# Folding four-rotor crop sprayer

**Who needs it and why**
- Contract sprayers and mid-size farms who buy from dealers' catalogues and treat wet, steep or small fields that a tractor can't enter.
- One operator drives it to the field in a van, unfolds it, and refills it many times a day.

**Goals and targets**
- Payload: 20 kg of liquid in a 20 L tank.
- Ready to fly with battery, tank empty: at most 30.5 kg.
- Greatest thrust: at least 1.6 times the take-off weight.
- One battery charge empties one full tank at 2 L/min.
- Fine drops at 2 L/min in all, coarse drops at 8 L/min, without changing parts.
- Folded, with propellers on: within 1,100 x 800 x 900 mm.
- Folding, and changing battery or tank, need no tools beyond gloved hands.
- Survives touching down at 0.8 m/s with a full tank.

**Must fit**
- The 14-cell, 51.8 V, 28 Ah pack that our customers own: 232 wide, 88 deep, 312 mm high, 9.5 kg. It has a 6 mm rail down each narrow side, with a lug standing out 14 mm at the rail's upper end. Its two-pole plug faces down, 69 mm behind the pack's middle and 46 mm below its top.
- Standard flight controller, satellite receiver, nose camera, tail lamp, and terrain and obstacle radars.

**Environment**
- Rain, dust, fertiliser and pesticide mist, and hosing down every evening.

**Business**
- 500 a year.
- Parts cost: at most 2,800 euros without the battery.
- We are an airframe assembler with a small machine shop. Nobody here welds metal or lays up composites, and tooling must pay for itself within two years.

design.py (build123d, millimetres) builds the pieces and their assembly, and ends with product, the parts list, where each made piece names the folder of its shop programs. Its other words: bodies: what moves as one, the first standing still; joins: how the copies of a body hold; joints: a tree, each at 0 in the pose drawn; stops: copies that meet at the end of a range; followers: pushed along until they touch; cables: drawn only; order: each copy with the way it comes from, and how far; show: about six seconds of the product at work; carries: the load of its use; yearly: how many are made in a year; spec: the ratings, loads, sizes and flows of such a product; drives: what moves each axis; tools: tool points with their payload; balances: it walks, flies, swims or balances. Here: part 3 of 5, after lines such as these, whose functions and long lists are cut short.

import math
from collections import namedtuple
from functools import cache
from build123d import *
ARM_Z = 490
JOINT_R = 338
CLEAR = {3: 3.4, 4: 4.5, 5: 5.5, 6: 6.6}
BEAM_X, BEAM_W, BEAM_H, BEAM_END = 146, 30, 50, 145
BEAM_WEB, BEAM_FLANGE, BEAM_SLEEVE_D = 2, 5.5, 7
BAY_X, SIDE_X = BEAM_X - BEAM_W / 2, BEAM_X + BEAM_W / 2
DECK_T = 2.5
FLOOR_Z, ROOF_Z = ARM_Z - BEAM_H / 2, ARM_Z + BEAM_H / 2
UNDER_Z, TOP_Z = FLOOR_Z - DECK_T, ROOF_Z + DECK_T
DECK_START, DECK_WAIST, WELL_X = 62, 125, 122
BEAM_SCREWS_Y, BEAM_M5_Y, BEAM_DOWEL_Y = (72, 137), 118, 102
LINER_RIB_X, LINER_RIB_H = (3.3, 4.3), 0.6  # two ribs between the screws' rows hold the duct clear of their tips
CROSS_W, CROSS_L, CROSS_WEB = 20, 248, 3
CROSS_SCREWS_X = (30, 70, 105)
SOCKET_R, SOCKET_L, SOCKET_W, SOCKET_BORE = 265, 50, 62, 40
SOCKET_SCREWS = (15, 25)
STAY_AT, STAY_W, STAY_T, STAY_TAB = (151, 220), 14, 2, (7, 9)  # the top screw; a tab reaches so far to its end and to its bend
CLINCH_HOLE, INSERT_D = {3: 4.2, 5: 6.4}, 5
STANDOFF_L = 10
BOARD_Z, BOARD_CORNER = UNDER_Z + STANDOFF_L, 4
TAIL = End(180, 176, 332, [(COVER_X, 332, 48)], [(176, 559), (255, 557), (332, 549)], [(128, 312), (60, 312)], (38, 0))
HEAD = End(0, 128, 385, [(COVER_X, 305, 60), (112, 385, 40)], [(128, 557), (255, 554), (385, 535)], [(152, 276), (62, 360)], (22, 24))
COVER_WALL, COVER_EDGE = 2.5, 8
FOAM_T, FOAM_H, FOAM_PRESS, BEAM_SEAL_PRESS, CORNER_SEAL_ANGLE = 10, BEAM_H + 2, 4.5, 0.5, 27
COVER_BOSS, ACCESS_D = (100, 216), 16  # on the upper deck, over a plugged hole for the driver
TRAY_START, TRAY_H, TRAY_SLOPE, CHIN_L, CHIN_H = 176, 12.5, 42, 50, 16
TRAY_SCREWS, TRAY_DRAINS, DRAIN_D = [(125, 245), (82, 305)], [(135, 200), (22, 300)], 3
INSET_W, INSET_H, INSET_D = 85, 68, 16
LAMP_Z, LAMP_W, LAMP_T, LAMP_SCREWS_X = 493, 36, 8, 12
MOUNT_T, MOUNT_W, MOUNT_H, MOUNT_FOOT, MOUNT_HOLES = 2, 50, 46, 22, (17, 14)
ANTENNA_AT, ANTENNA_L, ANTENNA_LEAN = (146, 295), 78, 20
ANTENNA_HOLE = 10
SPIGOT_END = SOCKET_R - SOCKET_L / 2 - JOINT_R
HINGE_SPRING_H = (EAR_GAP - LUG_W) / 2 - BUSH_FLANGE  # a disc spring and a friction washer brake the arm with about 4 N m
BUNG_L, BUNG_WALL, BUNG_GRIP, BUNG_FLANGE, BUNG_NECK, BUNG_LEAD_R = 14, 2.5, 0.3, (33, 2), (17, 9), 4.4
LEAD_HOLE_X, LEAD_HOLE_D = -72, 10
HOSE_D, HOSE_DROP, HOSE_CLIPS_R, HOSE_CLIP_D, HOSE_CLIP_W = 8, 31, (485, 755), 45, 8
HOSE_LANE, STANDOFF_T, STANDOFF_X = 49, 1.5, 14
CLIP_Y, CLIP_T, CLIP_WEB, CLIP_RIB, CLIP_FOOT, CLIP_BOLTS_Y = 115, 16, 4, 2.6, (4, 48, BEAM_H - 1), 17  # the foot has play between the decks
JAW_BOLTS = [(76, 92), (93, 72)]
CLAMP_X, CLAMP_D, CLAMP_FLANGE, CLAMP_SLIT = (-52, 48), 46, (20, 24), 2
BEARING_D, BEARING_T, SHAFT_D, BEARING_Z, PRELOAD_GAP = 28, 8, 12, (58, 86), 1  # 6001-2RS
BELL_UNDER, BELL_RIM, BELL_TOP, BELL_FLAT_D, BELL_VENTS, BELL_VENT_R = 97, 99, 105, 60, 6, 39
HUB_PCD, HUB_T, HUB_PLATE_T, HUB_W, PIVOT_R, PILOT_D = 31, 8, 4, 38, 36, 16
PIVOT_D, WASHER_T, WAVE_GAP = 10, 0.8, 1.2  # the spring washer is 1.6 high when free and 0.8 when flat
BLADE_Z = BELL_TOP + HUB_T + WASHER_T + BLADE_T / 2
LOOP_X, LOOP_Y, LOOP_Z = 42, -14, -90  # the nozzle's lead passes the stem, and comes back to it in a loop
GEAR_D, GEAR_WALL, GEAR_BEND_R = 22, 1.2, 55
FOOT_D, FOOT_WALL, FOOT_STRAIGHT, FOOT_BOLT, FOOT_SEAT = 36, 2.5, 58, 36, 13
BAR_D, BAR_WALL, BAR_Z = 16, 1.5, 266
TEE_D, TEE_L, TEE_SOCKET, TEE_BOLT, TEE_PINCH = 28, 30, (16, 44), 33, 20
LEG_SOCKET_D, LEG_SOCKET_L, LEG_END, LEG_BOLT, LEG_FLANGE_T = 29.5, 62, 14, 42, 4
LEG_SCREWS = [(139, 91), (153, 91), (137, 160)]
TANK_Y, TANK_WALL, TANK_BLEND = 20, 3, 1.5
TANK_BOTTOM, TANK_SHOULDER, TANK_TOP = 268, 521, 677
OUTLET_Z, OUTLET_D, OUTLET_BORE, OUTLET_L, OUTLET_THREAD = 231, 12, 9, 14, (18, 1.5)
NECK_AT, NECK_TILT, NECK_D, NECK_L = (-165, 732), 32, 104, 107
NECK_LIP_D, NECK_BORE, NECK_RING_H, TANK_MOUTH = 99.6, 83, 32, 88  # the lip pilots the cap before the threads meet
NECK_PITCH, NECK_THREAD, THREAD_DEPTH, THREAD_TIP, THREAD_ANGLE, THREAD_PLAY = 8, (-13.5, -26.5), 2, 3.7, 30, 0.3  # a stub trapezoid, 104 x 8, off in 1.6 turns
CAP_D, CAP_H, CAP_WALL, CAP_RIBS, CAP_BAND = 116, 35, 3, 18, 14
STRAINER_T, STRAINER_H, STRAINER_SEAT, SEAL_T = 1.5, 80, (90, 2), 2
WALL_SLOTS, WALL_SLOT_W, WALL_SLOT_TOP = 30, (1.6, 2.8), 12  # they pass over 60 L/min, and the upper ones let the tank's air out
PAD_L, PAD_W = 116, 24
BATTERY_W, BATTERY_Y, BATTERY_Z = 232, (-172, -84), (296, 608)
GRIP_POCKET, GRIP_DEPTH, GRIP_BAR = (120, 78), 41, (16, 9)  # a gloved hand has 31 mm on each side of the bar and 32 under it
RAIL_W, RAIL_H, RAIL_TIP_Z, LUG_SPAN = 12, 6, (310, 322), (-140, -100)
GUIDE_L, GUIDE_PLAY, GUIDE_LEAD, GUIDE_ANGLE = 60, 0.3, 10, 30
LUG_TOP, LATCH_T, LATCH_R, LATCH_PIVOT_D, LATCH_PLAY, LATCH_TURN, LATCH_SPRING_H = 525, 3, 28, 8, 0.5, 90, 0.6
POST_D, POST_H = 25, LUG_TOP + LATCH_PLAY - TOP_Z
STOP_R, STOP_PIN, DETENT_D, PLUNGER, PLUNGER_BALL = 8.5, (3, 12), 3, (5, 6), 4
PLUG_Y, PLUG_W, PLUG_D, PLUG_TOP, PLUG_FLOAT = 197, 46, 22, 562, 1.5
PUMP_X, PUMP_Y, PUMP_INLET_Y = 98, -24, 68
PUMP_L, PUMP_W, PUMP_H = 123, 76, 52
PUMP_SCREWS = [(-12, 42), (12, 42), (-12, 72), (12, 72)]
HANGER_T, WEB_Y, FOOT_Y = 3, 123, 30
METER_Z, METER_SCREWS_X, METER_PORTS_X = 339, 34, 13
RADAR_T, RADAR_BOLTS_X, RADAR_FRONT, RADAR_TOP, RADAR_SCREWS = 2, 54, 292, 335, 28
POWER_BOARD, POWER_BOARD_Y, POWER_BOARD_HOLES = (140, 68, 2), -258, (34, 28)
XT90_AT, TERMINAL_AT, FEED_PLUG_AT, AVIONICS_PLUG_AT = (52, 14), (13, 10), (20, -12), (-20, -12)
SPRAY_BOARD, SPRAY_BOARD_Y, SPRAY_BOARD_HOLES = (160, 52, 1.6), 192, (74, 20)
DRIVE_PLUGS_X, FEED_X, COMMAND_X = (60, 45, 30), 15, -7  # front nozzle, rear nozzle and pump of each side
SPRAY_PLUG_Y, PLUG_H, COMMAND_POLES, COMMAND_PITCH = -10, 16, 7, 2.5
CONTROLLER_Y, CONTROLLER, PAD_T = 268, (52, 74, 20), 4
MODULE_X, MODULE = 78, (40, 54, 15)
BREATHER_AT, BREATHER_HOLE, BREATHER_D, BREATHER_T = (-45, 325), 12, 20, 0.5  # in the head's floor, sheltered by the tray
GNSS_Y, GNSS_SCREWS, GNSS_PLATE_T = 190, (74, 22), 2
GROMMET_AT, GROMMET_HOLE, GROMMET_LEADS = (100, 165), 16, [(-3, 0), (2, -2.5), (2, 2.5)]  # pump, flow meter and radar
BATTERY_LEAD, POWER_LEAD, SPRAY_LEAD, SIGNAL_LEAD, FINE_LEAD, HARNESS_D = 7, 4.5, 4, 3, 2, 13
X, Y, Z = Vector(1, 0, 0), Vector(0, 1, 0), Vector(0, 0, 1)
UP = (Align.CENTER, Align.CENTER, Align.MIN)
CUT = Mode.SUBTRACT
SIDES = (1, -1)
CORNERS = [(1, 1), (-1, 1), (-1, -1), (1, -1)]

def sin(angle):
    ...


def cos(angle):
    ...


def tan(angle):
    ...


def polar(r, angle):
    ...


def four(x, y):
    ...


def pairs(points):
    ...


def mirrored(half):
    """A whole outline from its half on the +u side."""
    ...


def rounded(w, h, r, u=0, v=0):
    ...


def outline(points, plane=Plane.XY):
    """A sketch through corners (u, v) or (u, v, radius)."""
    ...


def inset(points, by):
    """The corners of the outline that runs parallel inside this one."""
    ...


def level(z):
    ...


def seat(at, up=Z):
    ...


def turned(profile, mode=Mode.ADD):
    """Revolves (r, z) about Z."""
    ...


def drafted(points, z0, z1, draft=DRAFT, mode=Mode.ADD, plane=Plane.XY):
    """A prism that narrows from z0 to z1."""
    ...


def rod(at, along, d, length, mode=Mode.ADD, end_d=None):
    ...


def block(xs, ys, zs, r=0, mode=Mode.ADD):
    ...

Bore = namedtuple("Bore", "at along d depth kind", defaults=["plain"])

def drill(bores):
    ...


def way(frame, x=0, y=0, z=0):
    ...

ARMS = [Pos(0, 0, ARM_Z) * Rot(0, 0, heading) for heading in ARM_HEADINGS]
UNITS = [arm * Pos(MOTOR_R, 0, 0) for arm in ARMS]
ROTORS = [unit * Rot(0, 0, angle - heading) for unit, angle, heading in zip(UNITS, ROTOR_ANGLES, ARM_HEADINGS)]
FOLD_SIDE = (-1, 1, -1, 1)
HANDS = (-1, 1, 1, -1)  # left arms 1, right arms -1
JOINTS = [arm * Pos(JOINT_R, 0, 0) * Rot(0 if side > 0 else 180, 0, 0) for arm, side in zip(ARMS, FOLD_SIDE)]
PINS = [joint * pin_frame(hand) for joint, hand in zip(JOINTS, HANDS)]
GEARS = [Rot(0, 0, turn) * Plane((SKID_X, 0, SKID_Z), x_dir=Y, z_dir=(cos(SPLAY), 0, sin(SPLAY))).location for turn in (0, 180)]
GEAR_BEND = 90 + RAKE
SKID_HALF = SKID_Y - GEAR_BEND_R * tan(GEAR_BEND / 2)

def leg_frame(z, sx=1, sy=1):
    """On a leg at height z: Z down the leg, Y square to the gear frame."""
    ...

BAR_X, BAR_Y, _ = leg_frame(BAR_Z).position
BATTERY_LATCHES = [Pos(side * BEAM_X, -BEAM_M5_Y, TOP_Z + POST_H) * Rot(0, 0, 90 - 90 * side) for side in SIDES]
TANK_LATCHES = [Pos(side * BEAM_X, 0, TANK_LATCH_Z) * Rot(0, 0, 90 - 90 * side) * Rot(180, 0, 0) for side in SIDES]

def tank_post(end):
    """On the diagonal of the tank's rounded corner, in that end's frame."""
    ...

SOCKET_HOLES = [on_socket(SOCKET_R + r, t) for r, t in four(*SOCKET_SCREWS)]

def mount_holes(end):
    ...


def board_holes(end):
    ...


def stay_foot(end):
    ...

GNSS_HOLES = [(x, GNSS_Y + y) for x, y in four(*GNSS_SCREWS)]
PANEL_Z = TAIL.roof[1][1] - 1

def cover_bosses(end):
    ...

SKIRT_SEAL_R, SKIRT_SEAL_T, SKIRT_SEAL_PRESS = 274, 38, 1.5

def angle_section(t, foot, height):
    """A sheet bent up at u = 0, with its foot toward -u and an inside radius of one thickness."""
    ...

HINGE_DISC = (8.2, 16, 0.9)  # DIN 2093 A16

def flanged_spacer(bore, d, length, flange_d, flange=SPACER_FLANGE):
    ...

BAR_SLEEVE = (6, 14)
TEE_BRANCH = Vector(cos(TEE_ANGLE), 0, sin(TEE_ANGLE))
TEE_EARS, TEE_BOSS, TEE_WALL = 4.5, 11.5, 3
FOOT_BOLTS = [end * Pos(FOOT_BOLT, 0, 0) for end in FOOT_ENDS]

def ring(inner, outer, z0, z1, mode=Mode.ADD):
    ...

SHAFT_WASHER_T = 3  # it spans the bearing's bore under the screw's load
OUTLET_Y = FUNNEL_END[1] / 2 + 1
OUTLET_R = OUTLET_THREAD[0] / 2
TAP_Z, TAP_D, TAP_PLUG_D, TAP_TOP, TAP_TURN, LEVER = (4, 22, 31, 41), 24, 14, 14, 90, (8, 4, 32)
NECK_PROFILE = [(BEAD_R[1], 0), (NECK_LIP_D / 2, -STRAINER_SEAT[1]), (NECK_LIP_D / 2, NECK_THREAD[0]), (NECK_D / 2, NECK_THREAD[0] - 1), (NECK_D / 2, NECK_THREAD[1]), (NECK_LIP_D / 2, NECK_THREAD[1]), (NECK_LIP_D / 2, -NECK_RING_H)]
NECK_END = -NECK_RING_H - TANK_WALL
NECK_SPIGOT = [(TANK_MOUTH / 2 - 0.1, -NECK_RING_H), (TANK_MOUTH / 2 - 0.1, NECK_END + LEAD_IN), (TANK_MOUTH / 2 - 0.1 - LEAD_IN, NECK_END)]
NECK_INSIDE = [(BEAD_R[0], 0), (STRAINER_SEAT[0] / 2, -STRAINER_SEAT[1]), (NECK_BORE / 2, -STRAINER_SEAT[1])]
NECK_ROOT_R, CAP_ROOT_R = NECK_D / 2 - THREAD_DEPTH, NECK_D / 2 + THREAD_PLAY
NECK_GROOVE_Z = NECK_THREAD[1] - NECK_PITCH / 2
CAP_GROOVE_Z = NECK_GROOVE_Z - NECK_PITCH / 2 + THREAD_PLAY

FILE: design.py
def thread_groove(root, out, z, turns):
    """Cuts a right-handed trapezoidal groove, outward or inward from its root radius."""
    depth = THREAD_DEPTH + 1
    wide = THREAD_TIP / 2 + depth * tan(THREAD_ANGLE / 2)
    section = outline([(root, z - THREAD_TIP / 2), (root + out * depth, z - wide), (root + out * depth, z + wide), (root, z + THREAD_TIP / 2)], Plane.XZ)
    with BuildPart(mode=Mode.PRIVATE) as turn:
        with BuildLine() as helix:
            Helix(NECK_PITCH, NECK_PITCH, root, center=(0, 0, z))
        sweep(section, helix.line, is_frenet=True)
    for k in range(turns):
        add(turn.part.moved(Pos(0, 0, k * NECK_PITCH)), mode=CUT)


def make_filler_neck():
    """The strainer lies below the lip, so that the cap seals on the neck itself."""
    with BuildPart() as neck:
        turned([*reversed(NECK_INSIDE), *NECK_PROFILE, *NECK_SPIGOT, (NECK_BORE / 2, NECK_END)])
        thread_groove(NECK_ROOT_R, 1, NECK_GROOVE_Z, 3)
    return neck.part


CAP_CEILING = SEAL_T * 0.8
CAP_TOP = CAP_CEILING + CAP_WALL
CAP_RIM = CAP_TOP - CAP_H
CAP_CORE_D, CAP_MOUTH_D, CAP_RELIEF, VENT_HOLE = (100.8, 100.2), 104.8, (-1.5, NECK_THREAD[0]), 12


@cache
def cap_body():
    """A plain band above, and ribs round the skirt below."""
    skirt = NECK_D / 2 + CAP_WALL - 0.5
    with BuildPart() as rib:
        loft([outline(rounded(2 * out, w, 0.8, skirt - 1), level(z)) for z, out, w in ((CAP_RIM, CAP_D / 2 - skirt + 0.8, 3.2), (CAP_TOP - CAP_BAND, CAP_D / 2 - skirt + 0.3, 2.6))], ruled=True)
    with BuildPart() as body:
        turned([(0, CAP_RIM), (CAP_D / 2, CAP_RIM), (CAP_D / 2 - 0.1, CAP_RIM + 2.5), (skirt + 0.2, CAP_RIM + 2.5), (skirt - 0.25, CAP_TOP, 2.5), (0, CAP_TOP)])
        with PolarLocations(0, CAP_RIBS):
            add(rib.part)
    return body.part


@cache
def cap_moulding():
    with BuildPart() as cap:
        add(cap_body())
        mouth = [(CAP_MOUTH_D / 2 + 0.1, CAP_RIM), (CAP_MOUTH_D / 2, NECK_THREAD[1]), (CAP_CORE_D[0] / 2, NECK_THREAD[1] + 1)]
        turned([(0, CAP_RIM), *mouth, (CAP_CORE_D[1] / 2, CAP_CEILING), (0, CAP_CEILING)], CUT)
        drill([Bore((0, 0, CAP_TOP), -Z, VENT_HOLE, CAP_WALL)])
    return cap.part


def make_filler_cap():
    with BuildPart() as cap:
        add(cap_moulding())
        rod((0, 0, CAP_RELIEF[1]), Z, CAP_MOUTH_D, CAP_RELIEF[0] - CAP_RELIEF[1], CUT)
        thread_groove(CAP_ROOT_R, -1, CAP_GROOVE_Z, 3)
    return cap.part


SEAL_D = (NECK_BORE + 3, CAP_CORE_D[1] + 0.8)


def make_cap_seal():
    with BuildPart() as seal:
        ring(*SEAL_D, 0, SEAL_T)
    return seal.part


STRAINER_D = (NECK_BORE - 1, 66)
STRAINER_OUTSIDE = [(0, -STRAINER_H), (STRAINER_D[1] / 2, -STRAINER_H, 3), (STRAINER_D[0] / 2, 0), (STRAINER_SEAT[0] / 2 - 0.4, 0), (STRAINER_SEAT[0] / 2 - 0.4, STRAINER_T)]


STRAINER_INSIDE = [(STRAINER_D[0] / 2 - STRAINER_T + 0.2, STRAINER_T), (STRAINER_D[1] / 2 - STRAINER_T + 0.2, STRAINER_T - STRAINER_H, 1.5), (0, STRAINER_T - STRAINER_H)]


def make_strainer():
    """The slots in its wall run out through the floor's edge, so that the mould needs no slides."""
    reach = STRAINER_D[0] / 2 - STRAINER_D[1] / 2 + 4
    with BuildPart() as slot:
        loft([outline(rounded(reach, w, 0, STRAINER_D[0] / 2 - reach / 2), level(-z)) for w, z in zip(WALL_SLOT_W, (WALL_SLOT_TOP, STRAINER_H))], ruled=True)
    with BuildPart() as strainer:
        turned(STRAINER_OUTSIDE + STRAINER_INSIDE)
        with PolarLocations(0, WALL_SLOTS, 180 / WALL_SLOTS):
            add(slot.part, mode=CUT)
        with BuildSketch(level(-STRAINER_H)):
            with GridLocations(14, 4.5, 3, 9):
                SlotOverall(11, 2)
        extrude(amount=STRAINER_T, mode=CUT)
    return strainer.part


def make_vent():
    with BuildPart() as vent:
        turned([(2, -CAP_WALL - 3), (VENT_HOLE / 2 - 0.5, -CAP_WALL - 3), (VENT_HOLE / 2 + 0.5, -CAP_WALL), (VENT_HOLE / 2, -CAP_WALL), (VENT_HOLE / 2, 0), (9, 0), (8, 3), (2, 3)])
    return vent.part

def make_tank_pad():
    with BuildPart() as pad:
        block((-PAD_W / 2, PAD_W / 2), (-PAD_L / 2, PAD_L / 2), (0, TANK_SHOULDER - ROOF_Z), 4)
    return pad.part


# ================================================================ pumps, flow meter and radars
PUMP_TOP = OUTLET_Z + PUMP_H / 2
WEB_FRONT = WEB_Y + HANGER_T
FLANGE_END = HEAD.start + CROSS_W
PUMP_FOOT_W = 44
WEB_OUTLINE = mirrored([(85, UNDER_Z), (85, 420), (PUMP_X + PUMP_FOOT_W / 2, 330), (PUMP_X + PUMP_FOOT_W / 2, PUMP_TOP), (PUMP_X - PUMP_FOOT_W / 2, PUMP_TOP), (PUMP_X - PUMP_FOOT_W / 2, 280), (55, 305)])
WEB_WINDOW = rounded(50, 50, 12, 0, 395)
PUMP_SPOTS = [(side * PUMP_X + x, y) for side in SIDES for x, y in PUMP_SCREWS]
PUMP_HANGER_SPOTS = pairs([(x, HEAD.start + CROSS_W / 2) for x in CROSS_SCREWS_X[:2]])


def make_pump_bracket():
    t = HANGER_T
    section = [(FLANGE_END, UNDER_Z), (WEB_Y, UNDER_Z, 2 * t), (WEB_Y, PUMP_TOP + t, t), (FOOT_Y, PUMP_TOP + t), (FOOT_Y, PUMP_TOP), (WEB_FRONT, PUMP_TOP, 2 * t), (WEB_FRONT, UNDER_Z - t, t), (FLANGE_END, UNDER_Z - t)]
    with BuildPart() as bracket:
        extrude(outline(section, Plane.YZ), BAY_X, both=True)
        extrude(outline(WEB_OUTLINE, Plane.XZ), 2 * FLANGE_END, both=True, mode=Mode.INTERSECT)
        extrude(outline(WEB_WINDOW, Plane.XZ), 2 * FLANGE_END, both=True, mode=CUT)
        drill([Bore((x, y, UNDER_Z), -Z, CLEAR[4], t) for x, y in PUMP_HANGER_SPOTS])
        drill([Bore((x, y, PUMP_TOP), Z, CLEAR[4], t) for x, y in PUMP_SPOTS])
        drill([Bore((side * METER_SCREWS_X, WEB_Y, METER_Z), Y, CLINCH_HOLE[3], t) for side in SIDES])
    return bracket.part


PUMP_CAN_D, PUMP_HEAD_Y, PUMP_BARB = 38, 32, 14
PUMP_HEAD_X = PUMP_W / 2 - PUMP_BARB
PUMP_END = PUMP_Y - PUMP_CAN_D / 2 + PUMP_L


def make_pump():
    """Motor can, crank case, driver and valve head; the inlet looks to -x."""
    half = PUMP_H / 2
    with BuildPart() as pump:
        rod((0, PUMP_Y, -half), Z, PUMP_CAN_D, PUMP_H)
        chamfer(pump.edges().filter_by(GeomType.CIRCLE), 1.5)
        block((-15, 15), (PUMP_Y, PUMP_HEAD_Y + 2), (-15, 15))
        block((10, PUMP_W / 2), (0, PUMP_HEAD_Y - 2), (-12, 12), 3)
        block((-PUMP_HEAD_X, PUMP_HEAD_X), (PUMP_HEAD_Y, PUMP_END), (-half, half), 5)
        block((-PUMP_HEAD_X - 2, PUMP_HEAD_X + 2), (52, 58), (-half + 2, half - 2), 2)
        rod((-PUMP_HEAD_X, PUMP_INLET_Y, 0), -X, 10.5, PUMP_BARB)
        rod((0, PUMP_END, 0), Y, 6.5, PUMP_BARB)
        drill([Bore((-PUMP_W / 2, PUMP_INLET_Y, 0), X, 7, 24), Bore((0, PUMP_END + PUMP_BARB, 0), -Y, 4.5, 20)])
        rod((0, PUMP_Y, -17), Z, 22, 34, CUT)
        rod((0, PUMP_Y, -21), Z, 5.06, 42, CUT)
        rod((0, PUMP_Y, 0), Z, 2, half, CUT)
        drill([Bore((x, y, face * half), -face * Z, 4, 10) for x, y in PUMP_SCREWS for face in SIDES])
    return pump.part


def make_pump_rotor():
    with BuildPart() as rotor:
        rod((0, 0, -20.9), Z, 5, 41.8)
        rod((0, 0, 3), Z, 21, 13.5)
        rod((0, 1.5, -8), Z, 14, 8)
    return rotor.part


FILTER_D, FILTER_Z, FILTER_BARB_X, FILTER_NECK_D, SUCTION_D = 44, (78, 108), 16, 13, 14
UNION_D, UNION_Z = 23, (TAP_Z[2] + 1, TAP_Z[3] + 2, TAP_Z[3] + 4)


def make_filter_tee():
    """The union's flange and neck, the head with two barbs that look back toward the pumps, and the bowl over the screen."""
    (head, end), r, neck = FILTER_Z, FILTER_D / 2, FILTER_NECK_D / 2
    with BuildPart() as tee:
        turned([(0, TAP_Z[3]), (OUTLET_R - 1.1, TAP_Z[3]), (OUTLET_R - 1.1, UNION_Z[1]), (neck, UNION_Z[1]), (neck, head), (r, head), (r, head + 12), (r - 1, head + 12), (r - 1, end, 3), (0, end)])
        for side in SIDES:
            rod((side * FILTER_BARB_X, 0, head), -Z, 10.5, PUMP_BARB)
        rod((0, 0, head + 2.5), Z, FILTER_D - 6, end - head - 5, CUT)
        drill([Bore((0, 0, head + 3), -Z, OUTLET_BORE, head), *[Bore((side * FILTER_BARB_X, 0, head + 3), -Z, 7, PUMP_BARB + 3) for side in SIDES]])
    return tee.part


def make_union_nut():
    start, seat_z, end = UNION_Z
    with BuildPart() as nut:
        turned([(OUTLET_R, start), (UNION_D / 2, start), (UNION_D / 2, end - 1), (UNION_D / 2 - 1, end), (FILTER_NECK_D / 2 + 0.1, end), (FILTER_NECK_D / 2 + 0.1, seat_z), (OUTLET_R, seat_z)])
    return nut.part


def ear_clamp(d):
    with BuildPart() as clamp:
        ring(d, d + 1.2, -3, 3)
        block((d / 2 + 0.2, d / 2 + 3), (-2, 2), (-3, 3))
    return clamp.part


def make_suction_clamp():
    return ear_clamp(SUCTION_D)


def make_pressure_clamp():
    return ear_clamp(HOSE_D)


METER_H, METER_T, METER_STEM, PUSH_FIT = 56, 26, 20, 18  # an 8 mm push-fit seats 18 deep


def make_flow_meter():
    with BuildPart() as meter:
        block((-27, 27), (0, METER_T), (-METER_H / 2, METER_H / 2), 4)
        block((-METER_SCREWS_X - 5, METER_SCREWS_X + 5), (0, 3), (-6, 6))
        for side in SIDES:
            inlet = (side * METER_PORTS_X, METER_T / 2, -METER_H / 2 - METER_STEM)
            rod(inlet, Z, HOSE_D, METER_H + 2 * METER_STEM)
            rod(inlet, Z, HOSE_D + 6, METER_STEM)
            drill([Bore(inlet, Z, HOSE_D, METER_STEM), Bore((side * METER_PORTS_X, METER_T / 2, -METER_H), Z, 5, 2 * METER_H), Bore((side * METER_SCREWS_X, 0, 0), Y, CLEAR[3], 3)])
    return meter.part


FORK_H, FORK_PITCH = 2 * PUSH_FIT + 3, 13


def make_y_fitting():
    with BuildPart() as fork:
        rod((0, 0, 0), Z, 14, PUSH_FIT)
        with BuildSketch(level(PUSH_FIT - 2)):
            SlotCenterToCenter(FORK_PITCH, 13, rotation=90)
        extrude(amount=FORK_H - PUSH_FIT + 2)
        block((-2.5, 2.5), (-FORK_PITCH / 2 - 2.5, FORK_PITCH / 2 + 2.5), (PUSH_FIT, FORK_H - PUSH_FIT), 2, CUT)
        drill([Bore((0, 0, 0), Z, HOSE_D, PUSH_FIT), *[Bore((0, side * FORK_PITCH / 2, FORK_H), -Z, HOSE_D, PUSH_FIT) for side in SIDES]])
    return fork.part


RADAR_Z = BAR_Z - BAR_D / 2 - RADAR_T
RADAR_BACK, RADAR_W = BAR_Y - 22, 2 * RADAR_BOLTS_X + 16
TERRAIN_Y, OBSTACLE_Z = 262, 305
TERRAIN, OBSTACLE = (88, 76, 36), (80, 70, 20)
RADAR_FOOT_HOLES = [(x, y - RADAR_FRONT, d) for spot, d in (((RADAR_BOLTS_X, BAR_Y), CLEAR[4]), ((RADAR_SCREWS, TERRAIN_Y), CLEAR[3])) for x, y in pairs([spot])]
RADAR_UPRIGHT_HOLES = [(side * RADAR_SCREWS, OBSTACLE_Z - RADAR_Z, CLEAR[3]) for side in SIDES]


def make_radar_bracket():
    with BuildPart() as bracket:
        extrude(outline(angle_section(RADAR_T, RADAR_FRONT - RADAR_BACK, RADAR_TOP - RADAR_Z), Plane.YZ), RADAR_W / 2, both=True)
        drill([Bore((x, y, 0), Z, d, RADAR_T) for x, y, d in RADAR_FOOT_HOLES])
        drill([Bore((x, 0, z), -Y, d, RADAR_T) for x, z, d in RADAR_UPRIGHT_HOLES])
    return bracket.part


def radar(size):
    with BuildPart() as case:
        drafted(rounded(*size[:2], 8), 0, size[2], 3)
        chamfer(case.edges().group_by(Axis.Z)[-1], 2)
        drafted(rounded(size[0] - 16, size[1] - 16, 4), size[2] - 1, size[2], 0, CUT)
        drill([Bore((side * RADAR_SCREWS, 0, 0), Z, 3, 8) for side in SIDES])
    return case.part


def make_terrain_radar():
    return radar(TERRAIN)


def make_obstacle_radar():
    return radar(OBSTACLE)


# ================================================================ battery
BATTERY_WALL, CELLS, CELL, CELL_GAP = 3, 14, (108, 10.6, 252), 0.4
LID_Z = PLUG_TOP
PLUG_PINS_X, PLUG_PIN = 11, (8, 14)
LID_FLUTES_X = (76, 88, 100)


def make_battery():
    half, (back, front), low = BATTERY_W / 2, BATTERY_Y, BATTERY_Z[0]
    with BuildPart() as case:
        block((-half, half), BATTERY_Y, (low, LID_Z), 9)
        chamfer(case.edges().group_by(Axis.Z)[0], 2.5)
        for side in SIDES:
            rail = [(RAIL_TIP_Z[0], 1, RAIL_W / 3), (RAIL_TIP_Z[1], RAIL_H, RAIL_W), (ROOF_Z, RAIL_H, RAIL_W)]
            loft([outline(rounded(h + 1, w, 0, side * (half + (h - 1) / 2), -CLIP_Y), level(z)) for z, h, w in rail], ruled=True)
            block((side * (half - 1), side * (BAY_X - 1)), LUG_SPAN, (ROOF_Z, LUG_TOP))
            block((side * 86, side * 89), (back, back + 1.5), (low + 12, LID_Z), mode=CUT)
            block((side * 93, side * 105), (back, back + 1.5), (low + 6, low + 22), mode=CUT)
        block((-86, 86), (back, back + 1.5), (low + 34, low + 37), mode=CUT)
        block((-half + BATTERY_WALL, half - BATTERY_WALL), (back + BATTERY_WALL, front - BATTERY_WALL), (low + BATTERY_WALL, LID_Z), 6, CUT)
    return case.part


def make_battery_lid():
    half, (back, front), high = BATTERY_W / 2, BATTERY_Y, BATTERY_Z[1]
    (long, wide), middle = GRIP_POCKET, (back + front) / 2
    with BuildPart() as lid:
        block((-half, half), BATTERY_Y, (LID_Z, high), 9)
        fillet(lid.edges().group_by(Axis.Z)[-1], 6)
        block((-60, 60), (-PLUG_Y - 18, back + 5), (LID_Z, high - 12), 10)
        block((-half + BATTERY_WALL, half - BATTERY_WALL), (back + BATTERY_WALL, front - BATTERY_WALL), (LID_Z, high - 25), 6, CUT)
        block((-long / 2 - BATTERY_WALL, long / 2 + BATTERY_WALL), BATTERY_Y, (high - GRIP_DEPTH - BATTERY_WALL, high - 25))
        block((-long / 2, long / 2), (middle - wide / 2, middle + wide / 2), (high - GRIP_DEPTH, high), 10, CUT)
        extrude(outline(rounded(*GRIP_BAR, 4, middle, high - GRIP_BAR[1] / 2), Plane.YZ), long / 2 + 2, both=True)
        for x, _ in pairs([(x, 0) for x in LID_FLUTES_X]):
            block((x - 2, x + 2), (back, back + 1.5), (LID_Z + 4, high - 10), mode=CUT)
        switch = (88, middle, high - 1.5)
        rod(switch, Z, 18, 1.5, CUT)
        rod(switch, Z, 14, 1)
        drill([Bore((side * PLUG_PINS_X, -PLUG_Y, LID_Z), Z, PLUG_PIN[0], PLUG_PIN[1] + 1) for side in SIDES])
        for side in SIDES:
            rod((side * PLUG_PINS_X, -PLUG_Y, LID_Z), Z, PLUG_PIN[0] + 3, 2, CUT, PLUG_PIN[0] - 1)
    return lid.part


def make_cell_stack():
    """Two rows of pouch cells, bonded to a foam pad."""
    with BuildPart() as stack:
        with Locations((0, 0, 4)), GridLocations(CELL[0] + 1, CELL[1] + CELL_GAP, 2, CELLS // 2):
            Box(*CELL, align=UP)
        Box(2 * CELL[0] + 1, CELLS // 2 * (CELL[1] + CELL_GAP), 4, align=UP)
    return stack.part


def make_battery_board():
    with BuildPart() as board:
        block((-100, 100), (-34, 34), (0, 2), 3)
        with Locations((0, 0, 2)), GridLocations(16, 20, 10, 2):
            Box(10, 12, 4, align=UP)
    return board.part


def make_battery_foot():
    with BuildPart() as foot:
        drafted(rounded(26, 72, 6), 0, -10, 8)
    return foot.part


GUIDE_T, GUIDE_STRAIGHT = BAY_X - BATTERY_W / 2 - GUIDE_PLAY, BEAM_H / 2 - GUIDE_LEAD
SLOT_HALF = (RAIL_W + GUIDE_PLAY) / 2
GUIDE_SLOT = mirrored([(SLOT_HALF, -BEAM_H), (SLOT_HALF, GUIDE_STRAIGHT), (SLOT_HALF + (BEAM_H - GUIDE_STRAIGHT) * tan(GUIDE_ANGLE), BEAM_H)])
GUIDE_BORES = [Bore((GUIDE_T, side * CLIP_BOLTS_Y, 0), -X, CLEAR[4], GUIDE_T, "sunk") for side in SIDES]


def make_battery_guide():
    with BuildPart() as guide:
        block((0, GUIDE_T), (-GUIDE_L / 2, GUIDE_L / 2), (-BEAM_H / 2, BEAM_H / 2))
        extrude(outline(GUIDE_SLOT, Plane.YZ.offset(GUIDE_T)), RAIL_H, dir=-X, mode=CUT)
        lead = [(GUIDE_T, GUIDE_STRAIGHT), (GUIDE_T, BEAM_H / 2), (GUIDE_T - GUIDE_LEAD * tan(GUIDE_ANGLE), BEAM_H / 2)]
        extrude(outline(lead, Plane.XZ), GUIDE_L, both=True, mode=CUT)
        drill(GUIDE_BORES)
    return guide.part


LATCH_W, LATCH_TAIL, LATCH_THUMB = 26, 24, 18
POST_TOP = LATCH_T + LATCH_SPRING_H
POST_PROFILE = [(LATCH_PIVOT_D / 2, POST_TOP), (LATCH_PIVOT_D / 2, 0), (POST_D / 2, 0), (POST_D / 2, -POST_H)]
POST_BORES = [Bore((0, STOP_R, 0), -Z, STOP_PIN[0], POST_H, "ream"), Bore((0, -STOP_R, 0), -Z, *PLUNGER, "point")]
LATCH_HOLES = [(0, 0, LATCH_PIVOT_D + 0.3), *[(*polar(STOP_R, -90 - turn), DETENT_D) for turn in (0, LATCH_TURN)]]
BALL_Z = -math.sqrt(PLUNGER_BALL ** 2 - DETENT_D ** 2) / 2


def stop_slot():
    """A quarter circle, whose ends meet the stop pin."""
    inner, outer, end = STOP_R - STOP_PIN[0] / 2 - 0.2, STOP_R + STOP_PIN[0] / 2 + 0.2, -STOP_PIN[0] / 2 - 0.05
    return [(inner, end, 1.2), (outer, end, 1.2), (outer, outer, outer), (end, outer, 1.2), (end, inner, 1.2), (inner, inner, inner)]


def make_latch_post():
    """Its screw is drawn tight on it; the latch turns on its step under a wave washer. The stop pin also keys it to the frame."""
    with BuildPart() as post:
        turned([(CLEAR[5] / 2, POST_TOP), *POST_PROFILE, (CLEAR[5] / 2, -POST_H)])
        drill(POST_BORES)
    return post.part


@cache
def make_battery_latch():
    """A quarter turn between two stops, with a detent at each. The tank has the same latches, under the side beams."""
    with BuildPart() as latch:
        extrude(outline([(u + LATCH_TAIL, *rest) for u, *rest in angle_section(LATCH_T, LATCH_R + LATCH_TAIL, LATCH_THUMB)], Plane.XZ), LATCH_W / 2, both=True)
        fillet(latch.edges().filter_by(Axis.Z).group_by(Axis.X)[0], LATCH_W / 2 - 1)
        extrude(outline(stop_slot()), LATCH_T, dir=Z, mode=CUT)
        drill([Bore((x, y, 0), Z, d, LATCH_T) for x, y, d in LATCH_HOLES])
    return latch.part


def make_plunger_case():
    with BuildPart() as case:
        rod((0, 0, -0.1), -Z, PLUNGER[0] + 0.08, PLUNGER[1] - 0.1)
        rod((0, 0, 0), -Z, PLUNGER_BALL + 0.06, PLUNGER_BALL + 0.3, CUT)
    return case.part


def make_plunger_ball():
    with BuildPart() as ball:
        Sphere(PLUNGER_BALL / 2)
    return ball.part


PLUG_LEAD_Z = 532
SOCKET_SPOTS, SOCKET_SPACER_D, SOCKET_BUSH_H = pairs([(CROSS_SCREWS_X[0], TAIL.start + CROSS_W / 2)]), 6, 4
SOCKET_BUSH_D = SOCKET_SPACER_D + 2 * PLUG_FLOAT


def make_battery_socket():
    """On the tail's upper deck, drawn toward +y like the deck. It floats on two rubber bushes, and its tapered pins find the battery."""
    (x, y), tip = SOCKET_SPOTS[0], 4
    with BuildPart() as socket:
        block((-PLUG_W / 2, PLUG_W / 2), (PLUG_Y - PLUG_D / 2, PLUG_Y + PLUG_D / 2), (TOP_Z, PLUG_TOP - 1), 4)
        block((-x - 7, x + 7), (y - 6, PLUG_Y + PLUG_D / 2), (TOP_Z + 1, TOP_Z + SOCKET_BUSH_H - 1), 3)
        for side in SIDES:
            rod((side * PLUG_PINS_X, PLUG_Y, PLUG_TOP - 1), Z, PLUG_PIN[0], PLUG_PIN[1] - tip)
            rod((side * PLUG_PINS_X, PLUG_Y, PLUG_TOP - 1 + PLUG_PIN[1] - tip), Z, PLUG_PIN[0], tip, end_d=PLUG_PIN[0] - tip)
        drill([Bore((x, y, TOP_Z), Z, SOCKET_BUSH_D, SOCKET_BUSH_H) for x, y in SOCKET_SPOTS])
    return socket.part


def make_socket_bush():
    with BuildPart() as bush:
        ring(SOCKET_SPACER_D, SOCKET_BUSH_D + 3, 0, SOCKET_BUSH_H)
        ring(SOCKET_BUSH_D, SOCKET_BUSH_D + 3, 1, SOCKET_BUSH_H - 1, CUT)
    return bush.part


def make_socket_spacer():
    return flanged_spacer(4.3, SOCKET_SPACER_D, SOCKET_BUSH_H, 10)


# ================================================================ boards and avionics
XT90_PITCH, XT90_HOLE, XT90_LEG, XT90_SLOT = 10.9, 3.8, (9.4, 9.45), (1.4, 0.6)  # Amass XT90PW-M: two pins, and two soldered legs ahead of them
TERMINAL_HOLE = 5
SPRAY_PLUGS_X = [FEED_X, *[side * x for side in SIDES for x in DRIVE_PLUGS_X]]
SPRAY_PLUGS = len(SPRAY_PLUGS_X)
XT30_PINS_Y, XT30_HOLE = (6, 1), 1.8
XT90_PINS = [(0, -side * XT90_PITCH / 2) for side in SIDES]  # plus, then minus on the chamfered side
XT90_LEGS = [(XT90_LEG[0], side * XT90_LEG[1]) for side in SIDES]
POWER_FUSE_AT, SPRAY_FUSE_Y, FUSE_PEG, FUSE_PEG_D = (10, -17.5), 19, 6.4, 2.4  # ATO blade fuse holders: the first pin, and the peg beyond it


def board(size, holes, pins, slots=()):
    with BuildPart() as pcb:
        extrude(outline(rounded(*size[:2], BOARD_CORNER)), size[2], dir=Z)
        drill([Bore((x, y, 0), Z, 3.2, size[2]) for x, y in four(*holes)] + [Bore((x, y, 0), Z, d, size[2]) for x, y, d in pins])
        for x, y in slots:
            with BuildSketch():
                with Locations((x, y)):
                    SlotOverall(*XT90_SLOT)
            extrude(amount=size[2], mode=CUT)
    return pcb.part


def xt30_holes(spots):
    return [(x, y + pin, XT30_HOLE) for x, y in spots for pin in XT30_PINS_Y]


def make_power_board():
    pins = [(x, y, XT90_HOLE) for u, v in XT90_PINS for x, y in four(XT90_AT[0] + u, XT90_AT[1] + v)]
    pegs = [(side * POWER_FUSE_AT[0], POWER_FUSE_AT[1] + FUSE_PEG, FUSE_PEG_D) for side in SIDES]
    legs = [at for u, v in XT90_LEGS for at in four(XT90_AT[0] + u, XT90_AT[1] + v)]
    return board(POWER_BOARD, POWER_BOARD_HOLES, pins + pegs + [(x, y, TERMINAL_HOLE) for x, y in pairs([TERMINAL_AT])] + xt30_holes([FEED_PLUG_AT, AVIONICS_PLUG_AT]), legs)


def make_spray_board():
    pegs = [(side * x, SPRAY_FUSE_Y - FUSE_PEG, FUSE_PEG_D) for side in SIDES for x in DRIVE_PLUGS_X]
    return board(SPRAY_BOARD, SPRAY_BOARD_HOLES, pegs + xt30_holes([(x, SPRAY_PLUG_Y) for x in SPRAY_PLUGS_X]))


XT90, XT90_X = (20.8, 10.4), (-2.5, 14, 24.6, 38)  # width and height; from the pins: the socket's back, floor and mouth, and the plug's end


def keyed(w, h):
    return [(-w / 2, 0), (w / 2 - 3, 0), (w / 2, 3), (w / 2, h - 3), (w / 2 - 3, h), (-w / 2, h)]


def make_xt90_socket():
    back, floor, mouth, _ = XT90_X
    with BuildPart() as socket:
        extrude(outline(keyed(*XT90), Plane.YZ.offset(back)), mouth - back, dir=X)
        extrude(outline(inset(keyed(*XT90), 1), Plane.YZ.offset(floor)), mouth, dir=X, mode=CUT)
        for x, y in XT90_PINS:
            rod((x, y, 3), -Z, XT90_HOLE - 0.3, 6.5)
        for x, y in XT90_LEGS:
            block((x - 0.5, x + 0.5), (y - 0.2, y + 0.2), (-3, 3))
    return socket.part


def make_xt90_plug():
    _, floor, mouth, end = XT90_X
    with BuildPart() as plug:
        extrude(outline(inset(keyed(*XT90), 0.98), Plane.YZ.offset(floor)), mouth - floor, dir=X)
        extrude(outline(keyed(*XT90), Plane.YZ.offset(mouth)), end - mouth, dir=X)
    return plug.part


XT30_PLAN = [(v - 3.5, -u) for u, v in keyed(18, 7)]  # plus lies on the square side


def make_xt30_socket():
    with BuildPart() as socket:
        extrude(outline(XT30_PLAN), PLUG_H / 2, dir=Z)
        extrude(outline(inset(XT30_PLAN, 1), level(2)), PLUG_H, dir=Z, mode=CUT)
    return socket.part


def make_xt30_plug():
    with BuildPart() as plug:
        extrude(outline(inset(XT30_PLAN, 1), level(2)), PLUG_H / 2 - 2, dir=Z)
        extrude(outline(XT30_PLAN, level(PLUG_H / 2)), PLUG_H / 2, dir=Z)
    return plug.part


COMMAND_PLAN, COMMAND_H = [(u, v - 4) for u, v in keyed((COMMAND_POLES + 2) * COMMAND_PITCH, 8)], 10


def make_command_socket():
    with BuildPart() as socket:
        extrude(outline(COMMAND_PLAN), COMMAND_H - 3, dir=Z)
        extrude(outline(inset(COMMAND_PLAN, 0.7), level(2)), COMMAND_H, dir=Z, mode=CUT)
    return socket.part


def make_command_plug():
    with BuildPart() as plug:
        extrude(outline(inset(COMMAND_PLAN, 0.68), level(2)), COMMAND_H - 2, dir=Z)
    return plug.part


TERMINAL_H = 12


def make_terminal():
    with BuildPart() as terminal:
        turned([(0, -3.5), (TERMINAL_HOLE / 2 - 0.15, -3.5), (TERMINAL_HOLE / 2 - 0.15, 0), (7, 0), (7, 3), (5, 3), (5, TERMINAL_H), (3.5, TERMINAL_H), (3.5, 4), (0, 4)])
    return terminal.part


def module(size):
    with BuildPart() as case:
        block((-size[0] / 2, size[0] / 2), (-size[1] / 2, size[1] / 2), (0, size[2]), 4)
        chamfer(case.edges().group_by(Axis.Z)[-1], 1.5)
        for side in SIDES:
            block((side * (size[0] / 2 - 1), side * size[0]), (-size[1] / 2 + 8, size[1] / 2 - 8), (3, size[2] - 4), mode=CUT)
    return case.part


def make_flight_controller():
    return module(CONTROLLER)


def make_step_down_module():
    return module(MODULE)


def make_radio_receiver():
    return module(MODULE)


def make_bay_vent():
    """Both bays breathe through it, and the barometer feels the outside air."""
    with BuildPart() as vent:
        Cylinder(BREATHER_D / 2, BREATHER_T, align=UP)
    return vent.part


def make_damping_pad():
    with BuildPart() as pad:
        extrude(outline(rounded(CONTROLLER[0] - 4, CONTROLLER[1] - 4, 4)), PAD_T, dir=Z)
    return pad.part


GNSS_PLATE = rounded(2 * GNSS_SCREWS[0] + 14, 2 * GNSS_SCREWS[1] + 22, 6)
GNSS_D, GNSS_H = 60, 15


def make_receiver_plate():
    """Also the lid of the hatch over the spray board."""
    with BuildPart() as plate:
        extrude(outline(GNSS_PLATE), GNSS_PLATE_T, dir=Z)
        drill([Bore((x, y, 0), Z, CLEAR[3], GNSS_PLATE_T) for x, y in four(*GNSS_SCREWS)])
    return plate.part


def make_satellite_receiver():
    with BuildPart() as puck:
        turned([(0, 0), (GNSS_D / 2, 0), (GNSS_D / 2 - 1, GNSS_H, 7), (0, GNSS_H)])
    return puck.part


def lamp_module(lens):
    with BuildPart() as lamp:
        extrude(outline(rounded(LAMP_W, LAMP_W, 9)), LAMP_T, dir=Z)
        extrude(outline(rounded(LAMP_W - 7, LAMP_W - 7, 6), level(LAMP_T - 1.5)), 2, dir=Z, mode=CUT)
        turned([(0, LAMP_T - 2), (lens, LAMP_T - 2), (lens, LAMP_T + 4, 4), (0, LAMP_T + 4)])
        drill([Bore((side * LAMP_SCREWS_X, 0, 0), Z, 3, 5) for side in SIDES])
    return lamp.part


def make_tail_lamp():
    return lamp_module(8)


def make_camera():
    return lamp_module(10)


def make_antenna():
    with BuildPart() as antenna:
        rod((0, 0, 0), Z, 6, 8)
        rod((0, 0, 0), -Z, 12, 10)
        with Locations((0, 0, -11)):
            Sphere(5.5)
        rod((0, 0, -11), (sin(ANTENNA_LEAN), 0, -cos(ANTENNA_LEAN)), 10, ANTENNA_L, end_d=7.5)
    return antenna.part


def deck_grommet(hole, leads=()):
    """Snaps into a lower deck from above, and is tight round each of its leads (x, y, diameter)."""
    r = hole / 2
    with BuildPart() as grommet:
        turned([(0, -1.5), (r, -1.5), (r + 0.8, 0), (r, 0), (r, DECK_T), (r + 2, DECK_T), (r + 2, DECK_T + 1.5), (0, DECK_T + 1.5)])
        drill([Bore((x, y, -1.5), Z, d, DECK_T + 3) for x, y, d in leads])
    return grommet.part


def make_grommet():
    return deck_grommet(GROMMET_HOLE, [(*at, d) for at, d in zip(GROMMET_LEADS, (SPRAY_LEAD, SIGNAL_LEAD, SIGNAL_LEAD))])


def make_antenna_grommet():
    return deck_grommet(ANTENNA_HOLE, [(0, 0, FINE_LEAD)])


def make_blind_grommet():
    return deck_grommet(ACCESS_D)


# ================================================================ standard parts
HEADS = {"ISO4762": {3: (5.5, 3, 2.5), 4: (7, 4, 3), 5: (8.5, 5, 4)}, "ISO7380": {3: (5.7, 1.65, 2), 4: (7.6, 2.2, 2.5), 5: (9.5, 2.75, 3), 6: (10.5, 3.3, 4)},
         "ISO10642": {4: (9, 2.5, 2.5)}}
NUTS = {"ISO4032": {4: (7, 3.2)}, "ISO10511": {4: (7, 5), 5: (8, 6.2)}, "ISO4035": {6: (10, 3.2)}}
WASHERS = {"ISO7089 M3": (3.2, 7, 0.5), "ISO7089 M5": (5.3, 10, 1), "DIN137 M8": (8.4, 16, 0.5),
           "curved spring washer DIN 137 A10, 10.5 x 18 x 0.8, 1.6 mm free": (10.5, 18, WAVE_GAP), "friction washer 8.2 x 16 x 1": (*HINGE_DISC[:2], HINGE_SPRING_H),
           "washer DIN 9021 M5, stainless": (5.3, 15, 1.2), "washer DIN 9021 M3, stainless": (3.2, 9, 0.8), "nylon thrust washer 10.2 x 26 x 0.8": (PIVOT_D + 0.2, 26, WASHER_T),
           "stainless wave spring for bearing 6001, 2 mm free": (23.6, BEARING_D - 0.5, PRELOAD_GAP), "thick washer 5.3 x 16 x 3, hardened stainless": (5.3, 16, SHAFT_WASHER_T),
           "aluminium spacer 4.3 x 7 x 28": (4.3, BEAM_SLEEVE_D, BEAM_W - BEAM_WEB), "aluminium spacer 4.3 x 6 x 14": (4.3, *BAR_SLEEVE)}
CLINCH = {3: (6.3, 1.5), 5: (8.7, 2)}


def hexagon(across, z):
    return outline([polar(across / 2 / cos(30), 60 * k) for k in range(6)], level(z))


@cache
def make_standard(name):
    """A screw, nut, washer or pin by its name."""
    kind, size = name.split()[:2]
    d, length = (*map(float, size.lstrip("M").split("x")), 0)[:2] if name not in WASHERS else (0, 0)
    with BuildPart() as part:
        if name in WASHERS:
            ring(*WASHERS[name][:2], 0, WASHERS[name][2])
        elif kind in HEADS:
            wide, high, key = HEADS[kind][d]
            head = {"ISO4762": [(wide / 2, 0), (wide / 2, high - 0.4), (wide / 2 - 0.4, high)], "ISO10642": [(wide / 2 - 0.02, 0)]}.get(kind, [(wide / 2, 0), (wide / 2, 0.2 * high), (0.38 * wide, 0.7 * high), (0.24 * wide, high)])
            top = head[-1][1]
            turned([(0, -length), (d / 2 - 0.4, -length), (d / 2, 0.4 - length), (d / 2, -high if kind == "ISO10642" else 0), *head, (0, top)])
            extrude(hexagon(key, top), 0.55 * high, dir=-Z, mode=CUT)
        elif kind in NUTS:
            across, high = NUTS[kind][d]
            extrude(hexagon(across, 0), high, dir=Z)
            turned([(d / 2, 0), (across / 2, 0), (0.6 * across, 0.5), (0.6 * across, 0.7 * high), (0.46 * across, high), (d / 2, high)], Mode.INTERSECT)
        elif kind == "ISO2338":
            rod((0, 0, 0), Z, d, length)
        elif kind == "ORING":
            Torus((d + length) / 2, length / 2)
        elif kind == "INSERT":
            ring(d, INSERT_D, -length, 0)
        elif kind == "CLINCH":
            ring(d, CLINCH[d][0], 0, CLINCH[d][1])
            ring(d, CLINCH_HOLE[d], -0.9, 0)
        else:
            ring(d, CLINCH_HOLE[d], 0, length)
    return part.part


def make_bearing_inner():
    with BuildPart() as race:
        ring(SHAFT_D, 17.1, 0, BEARING_T)
    return race.part


def make_bearing_outer():
    with BuildPart() as race:
        turned([(8.6, 0.3), (11.8, 0.3), (11.8, 0), (BEARING_D / 2, 0), (BEARING_D / 2, BEARING_T), (11.8, BEARING_T), (11.8, BEARING_T - 0.3), (8.6, BEARING_T - 0.3)])
    return race.part


# ================================================================ where each copy stands
DOWN = Rot(180, 0, 0)
ENDS = [Rot(0, 0, HEAD.turn), Rot(0, 0, TAIL.turn)]
BOTH = list(zip(ENDS, (HEAD, TAIL)))
SOCKETS = [arm * Pos(SOCKET_R, 0, 0) for arm in ARMS]
UPRIGHT_PINS = [pin if way(pin, z=1).Z > 0 else pin * DOWN for pin in PINS]
CLIPS = [Plane((sx * SIDE_X, sy * CLIP_Y, ARM_Z), x_dir=X * sx, z_dir=Y * (sx * sy)).location for sx, sy in CORNERS]
JAW_SIDES = [sx for sx, sy in CORNERS]
HUBS = [rotor * Pos(0, 0, BELL_TOP) for rotor in ROTORS]
BLADES = [rotor * Rot(0, 0, turn) * Pos(PIVOT_R, 0, BLADE_Z) for rotor in ROTORS for turn in (0, 180)]
LAMPS = [unit * Pos(CLAMP_X[1], 0, 0) * Rot(0, 90, 0) for unit in UNITS]
INSETS = [turn * Plane((0, end.tip - INSET_D, LAMP_Z), x_dir=-X, z_dir=Y).location for turn, end in BOTH]
TEES = [Plane(leg.position, x_dir=(X * -sx - way(leg, z=1) * (X * -sx).dot(way(leg, z=1))), z_dir=way(leg, z=-1)).location for sx, sy in CORNERS for leg in [leg_frame(BAR_Z, sx, sy)]]
LEG_SOCKETS = [leg_frame(UNDER_Z, sx, sy) for sx, sy in CORNERS]
BENDS = [GEARS[sx < 0] * Pos(sx * sy * SKID_HALF, GEAR_BEND_R, 0) * Rot(0, 0, -90 + sx * sy * GEAR_BEND / 2) for sx, sy in CORNERS]
FEET = [bend * flip for bend in BENDS for flip in (Pos(), DOWN)]
PUMPS = [Pos(side * PUMP_X, 0, OUTLET_Z) * Rot(0, 90 - 90 * side, 0) for side in SIDES]
OUTLET = Pos(0, TANK_Y + OUTLET_Y, OUTLET_Z) * Rot(-90, 0, 0)
METER = Pos(0, WEB_FRONT, METER_Z)
FORKS = [METER * Pos(side * METER_PORTS_X, METER_T / 2, METER_H / 2 + METER_STEM - PUSH_FIT) for side in SIDES]
POWER_TOP = Pos(0, POWER_BOARD_Y, BOARD_Z + POWER_BOARD[2])
SPRAY_TOP = Pos(0, SPRAY_BOARD_Y, BOARD_Z + SPRAY_BOARD[2])
XT90S = [POWER_TOP * Pos(sx * XT90_AT[0], sy * XT90_AT[1], 0) * Rot(0, 0, 90 - 90 * sx) for sx, sy in CORNERS]
TERMINALS = [POWER_TOP * Pos(side * TERMINAL_AT[0], TERMINAL_AT[1], 0) for side in SIDES]
XT30S = [*[SPRAY_TOP * Pos(x, SPRAY_PLUG_Y, 0) for x in SPRAY_PLUGS_X], POWER_TOP * Pos(*FEED_PLUG_AT), POWER_TOP * Pos(*AVIONICS_PLUG_AT)]
GNSS_Z = ROOF_Z + STANDOFF_L
LATCHES = BATTERY_LATCHES + TANK_LATCHES
BATTERY_MID = sum(BATTERY_Y) / 2

ANTENNAS = [Pos(side * ANTENNA_AT[0], ANTENNA_AT[1], UNDER_Z - TRAY_H) * Rot(0, 0, 90 - 90 * side) for side in SIDES]
TERRAIN_RADAR = Pos(0, TERRAIN_Y, RADAR_Z) * DOWN
OBSTACLE_RADAR = Pos(0, RADAR_FRONT, OBSTACLE_Z) * Rot(-90, 0, 0)

BAR_SLEEVE_Z = BAR_Z - math.sqrt((BAR_D / 2 - BAR_WALL) ** 2 - (BAR_SLEEVE[0] / 2) ** 2)
NOZZLE_LEAD = [(LEAD_HOLE_X, 0, LOOP_Z + 36), (LEAD_HOLE_X + 36, 0, LOOP_Z)]
PUMP_LEAD = [(PUMP_X + 31, 150, 330), (PUMP_X + 31, 120, OUTLET_Z)]


def midway(a, b):
    return seat((Vector(a) + Vector(b)) / 2, Vector(b) - Vector(a))


def standing(x, y, heading, sx, sy):
    """A foam block on the lower deck, given for the front right corner."""
    along = Vector(sx * cos(heading), sy * sin(heading))
    return Plane((sx * x, sy * y, FLOOR_Z), x_dir=along, z_dir=along.cross(Z)).location * Pos(0, 0, -FOAM_T / 2)


def upward(turn, spots, z):
    return [turn * Pos(x, y, z) for x, y in spots]


def downward(turn, spots, z):
    return [turn * Pos(x, y, z) * DOWN for x, y in spots]


def deck_screws(end, upper):
    taken = {(TAIL.turn, True): 1, (HEAD.turn, False): 2}.get((end.turn, upper), 0)  # by the battery socket's screws, and the pump bracket's
    cross = CROSS_SCREWS_X[taken:]
    return pairs([*SOCKET_HOLES, *[(BEAM_X, y) for y in BEAM_SCREWS_Y[:1 + upper]], *[(x, end.start + CROSS_W / 2) for x in cross]])


def through(frames, half):
    """A bolt's head on one face and its nut on the other, of what reaches half to each side of these frames."""
    return [f * Pos(0, 0, half) for f in frames], [f * DOWN * Pos(0, 0, half) for f in frames]


ACROSS = Rot(-90, 0, 0)
DOWEL_Z = BEAM_H / 2 - BEAM_FLANGE
FOOT_HEADS = [foot * FOOT_BOLTS[0] * Pos(0, 0, FOOT_SEAT) for foot in FEET]
FOOT_NUTS = [foot * FOOT_BOLTS[1] * Pos(0, 0, FOOT_SEAT) for foot in FEET]
BAR_HEADS, BAR_NUTS = through([tee * Pos(TEE_BRANCH * TEE_BOLT) * ACROSS for tee in TEES], TEE_BOSS)
TEE_HEADS, TEE_NUTS = through([tee * Pos(-TEE_PINCH, 0, 0) * ACROSS for tee in TEES], TEE_EARS)
LEG_HEADS, LEG_NUTS = through([leg * Pos(0, 0, LEG_BOLT) * ACROSS for leg in LEG_SOCKETS], LEG_SOCKET_D / 2 - 0.3)
CLIP_BOLT_LINES = [clip * Pos(0, 0, side * CLIP_BOLTS_Y) * Rot(0, 90, 0) for clip in CLIPS for side in SIDES]
JAW_BOLT_LINES = [clip * Pos(u, v, 0) * Rot(90 - 90 * side, 0, 0) for clip, side in zip(CLIPS, JAW_SIDES) for u, v in JAW_BOLTS]
STAYS = [[turn * Pos(side * stay_foot(end)[0], stay_foot(end)[1], FLOOR_Z) * Rot(0, 0, side * end.stay[1] - 90) for side in SIDES] for turn, end in BOTH]
STAY_SCREWS = [at for turn, end in BOTH for at in downward(turn, pairs([stay_foot(end)]), UNDER_Z) + upward(turn, pairs([STAY_AT]), TOP_Z)]
BUNGS = [arm * Plane((JOINT_R + SPIGOT_END, 0, 0), x_dir=Y, z_dir=-X).location for arm in ARMS]
BOARD_SEATS = [at for (turn, end), t in zip(BOTH, (SPRAY_BOARD[2], POWER_BOARD[2])) for at in upward(turn, board_holes(end), BOARD_Z + t)]

PLACES = {
    "Side beam": [turn * Pos(BEAM_X, 0, ARM_Z) for turn in ENDS],
    "Duct liner": [turn * Pos(BEAM_X, 0, FLOOR_Z + BEAM_FLANGE + LINER_RIB_H) for turn in ENDS],
    "Cross beam": [turn * Pos(0, end.start, ARM_Z) for turn, end in BOTH],
    "Arm socket": SOCKETS,
    "Head lower deck": [ENDS[0] * Pos(0, 0, UNDER_Z)],
    "Head upper deck": [ENDS[0] * Pos(0, 0, ROOF_Z)],
    "Tail lower deck": [ENDS[1] * Pos(0, 0, UNDER_Z)],
    "Tail upper deck": [ENDS[1] * Pos(0, 0, ROOF_Z)],
    "Beam dowel": [turn * Pos(BEAM_X, side * BEAM_DOWEL_Y, ARM_Z) * flip * Pos(0, 0, DOWEL_Z) for turn in ENDS for side in SIDES for flip in (Pos(), DOWN)],
    "Socket dowel": [socket * Pos(0, side * SOCKET_SCREWS[1], 0) * flip * Pos(0, 0, DOWEL_Z) for socket in SOCKETS for side in SIDES for flip in (Pos(), DOWN)],
    "Tank post": [at for turn, end in BOTH for at in upward(turn, pairs([tank_post(end)]), FLOOR_Z)],
    "Post screw": [at for turn, end in BOTH for seats, z in ((upward, TOP_Z), (downward, UNDER_Z)) for at in seats(turn, pairs([tank_post(end)]), z)],
    "Beam screw": upward(ENDS[0], pairs([(BEAM_X, BEAM_M5_Y)]), TOP_Z),
    "Beam seal": [standing(BAY_X + BEAM_SEAL_PRESS - FOAM_T / 2, HEAD.start - 4, 90, side, 1) for side in SIDES],
    "Well seal": [standing(WELL_X + FOAM_T / 2, BEAM_END - FOAM_PRESS, 90, side, -1) for side in SIDES],
    "Corner seal": [standing(SIDE_X, BEAM_END, CORNER_SEAL_ANGLE, sx, sy) * Pos(-FOAM_PRESS, 0, 0) for sx, sy in CORNERS],
    "Skirt seal": [arm * Plane((SKIRT_SEAL_R, 0, 0), x_dir=Y * -side, z_dir=X * -side).location * Pos(0, 0, -FOAM_T / 2) for arm, side in zip(ARMS, FOLD_SIDE)],
    "Upper deck screw": [at for turn, end in BOTH for at in upward(turn, deck_screws(end, True), TOP_Z)],
    "Lower deck screw": [at for turn, end in BOTH for at in downward(turn, deck_screws(end, False), UNDER_Z)],
    "Spigot screw": [socket * flip * Pos(0, 0, TOP_Z - ARM_Z + under) for socket in SOCKETS for flip, under in ((Pos(), 0), (DOWN, STANDOFF_T))],
    "Hose standoff": [socket * Pos(0, 0, UNDER_Z - ARM_Z) for socket in SOCKETS],
    "Deck nut M3": [at for turn, end in BOTH for at in upward(turn, [*pairs(TRAY_SCREWS)], FLOOR_Z)],
    "Mount nut": [at for turn, end in BOTH for at in downward(turn, mount_holes(end), UNDER_Z)],
    "Deck nut M5": [at for turn in ENDS for at in upward(turn, pairs(LEG_SCREWS[2:]), FLOOR_Z)],
    "Board standoff": [at for turn, end in BOTH for at in upward(turn, board_holes(end), UNDER_Z)],
    "Plate standoff": upward(ENDS[0], GNSS_HOLES, ROOF_Z),
    "Head stay": STAYS[0],
    "Tail stay": STAYS[1],
    "Stay screw": STAY_SCREWS,
    "Stay nut": [at * DOWN * Pos(0, 0, DECK_T + STAY_T) for at in STAY_SCREWS],
    "Head cover": ENDS[:1],
    "Tail cover": ENDS[1:],
    "Cover insert": [turn * Pos(*at) * DOWN for turn, end in BOTH for at in cover_bosses(end)],
    "Cover screw": [at for turn in ENDS for at in downward(turn, pairs([COVER_BOSS]), ROOF_Z)],
    "Cover pillar": [at for turn, end in BOTH for at in upward(turn, pairs(end.pillars), FLOOR_Z)],
    "Pillar screw": [at for turn, end in BOTH for at in downward(turn, pairs(end.pillars), UNDER_Z)],
    "Blind grommet": [at for turn in ENDS for at in downward(turn, pairs([COVER_BOSS]), FLOOR_Z)],
    "Head gasket": [ENDS[0] * Pos(0, 0, FLOOR_Z)],
    "Tail gasket": [ENDS[1] * Pos(0, 0, FLOOR_Z)],
    "Head top gasket": [ENDS[0] * Pos(0, 0, TOP_Z)],
    "Tail top gasket": [ENDS[1] * Pos(0, 0, TOP_Z)],
    "Socket seal": [ENDS[1] * Pos(0, PLUG_Y, PANEL_Z)],
    "Head tray": [ENDS[0] * Pos(0, 0, UNDER_Z)],
    "Tail tray": [ENDS[1] * Pos(0, 0, UNDER_Z)],
    "Tray screw": [at for turn in ENDS for at in downward(turn, pairs(TRAY_SCREWS), UNDER_Z - COVER_WALL)],
    "Inset": INSETS,
    "Inset seal": INSETS,
    "Lamp mount": [turn * Pos(0, end.tip - INSET_D, FLOOR_Z) for turn, end in BOTH],
    "Mount screw": [at for turn, end in BOTH for at in upward(turn, mount_holes(end), FLOOR_Z + MOUNT_T)],
    "Camera": [INSETS[0] * Pos(0, 0, COVER_WALL)],
    "Tail lamp": [INSETS[1] * Pos(0, 0, COVER_WALL)],
    "Lamp screw": [at for frame in INSETS for at in downward(frame, pairs([(LAMP_SCREWS_X, 0)]), -MOUNT_T)],
    "Antenna": ANTENNAS,
    "Antenna nut": [at * Pos(0, 0, COVER_WALL) for at in ANTENNAS],
    "Grommet": [Pos(side * GROMMET_AT[0], GROMMET_AT[1], UNDER_Z) * Rot(0, 0, 90 - 90 * side) for side in SIDES],
    "Antenna grommet": upward(ENDS[0], pairs([ANTENNA_AT]), UNDER_Z),
    "Harness bung": BUNGS,
    "Harness tie": [bung * Pos(0, 0, (BUNG_FLANGE[1] + BUNG_NECK[1]) / 2) for bung in BUNGS],
    "Left arm base": [joint for joint, hand in zip(JOINTS, HANDS) if hand > 0],
    "Right arm base": [joint for joint, hand in zip(JOINTS, HANDS) if hand < 0],
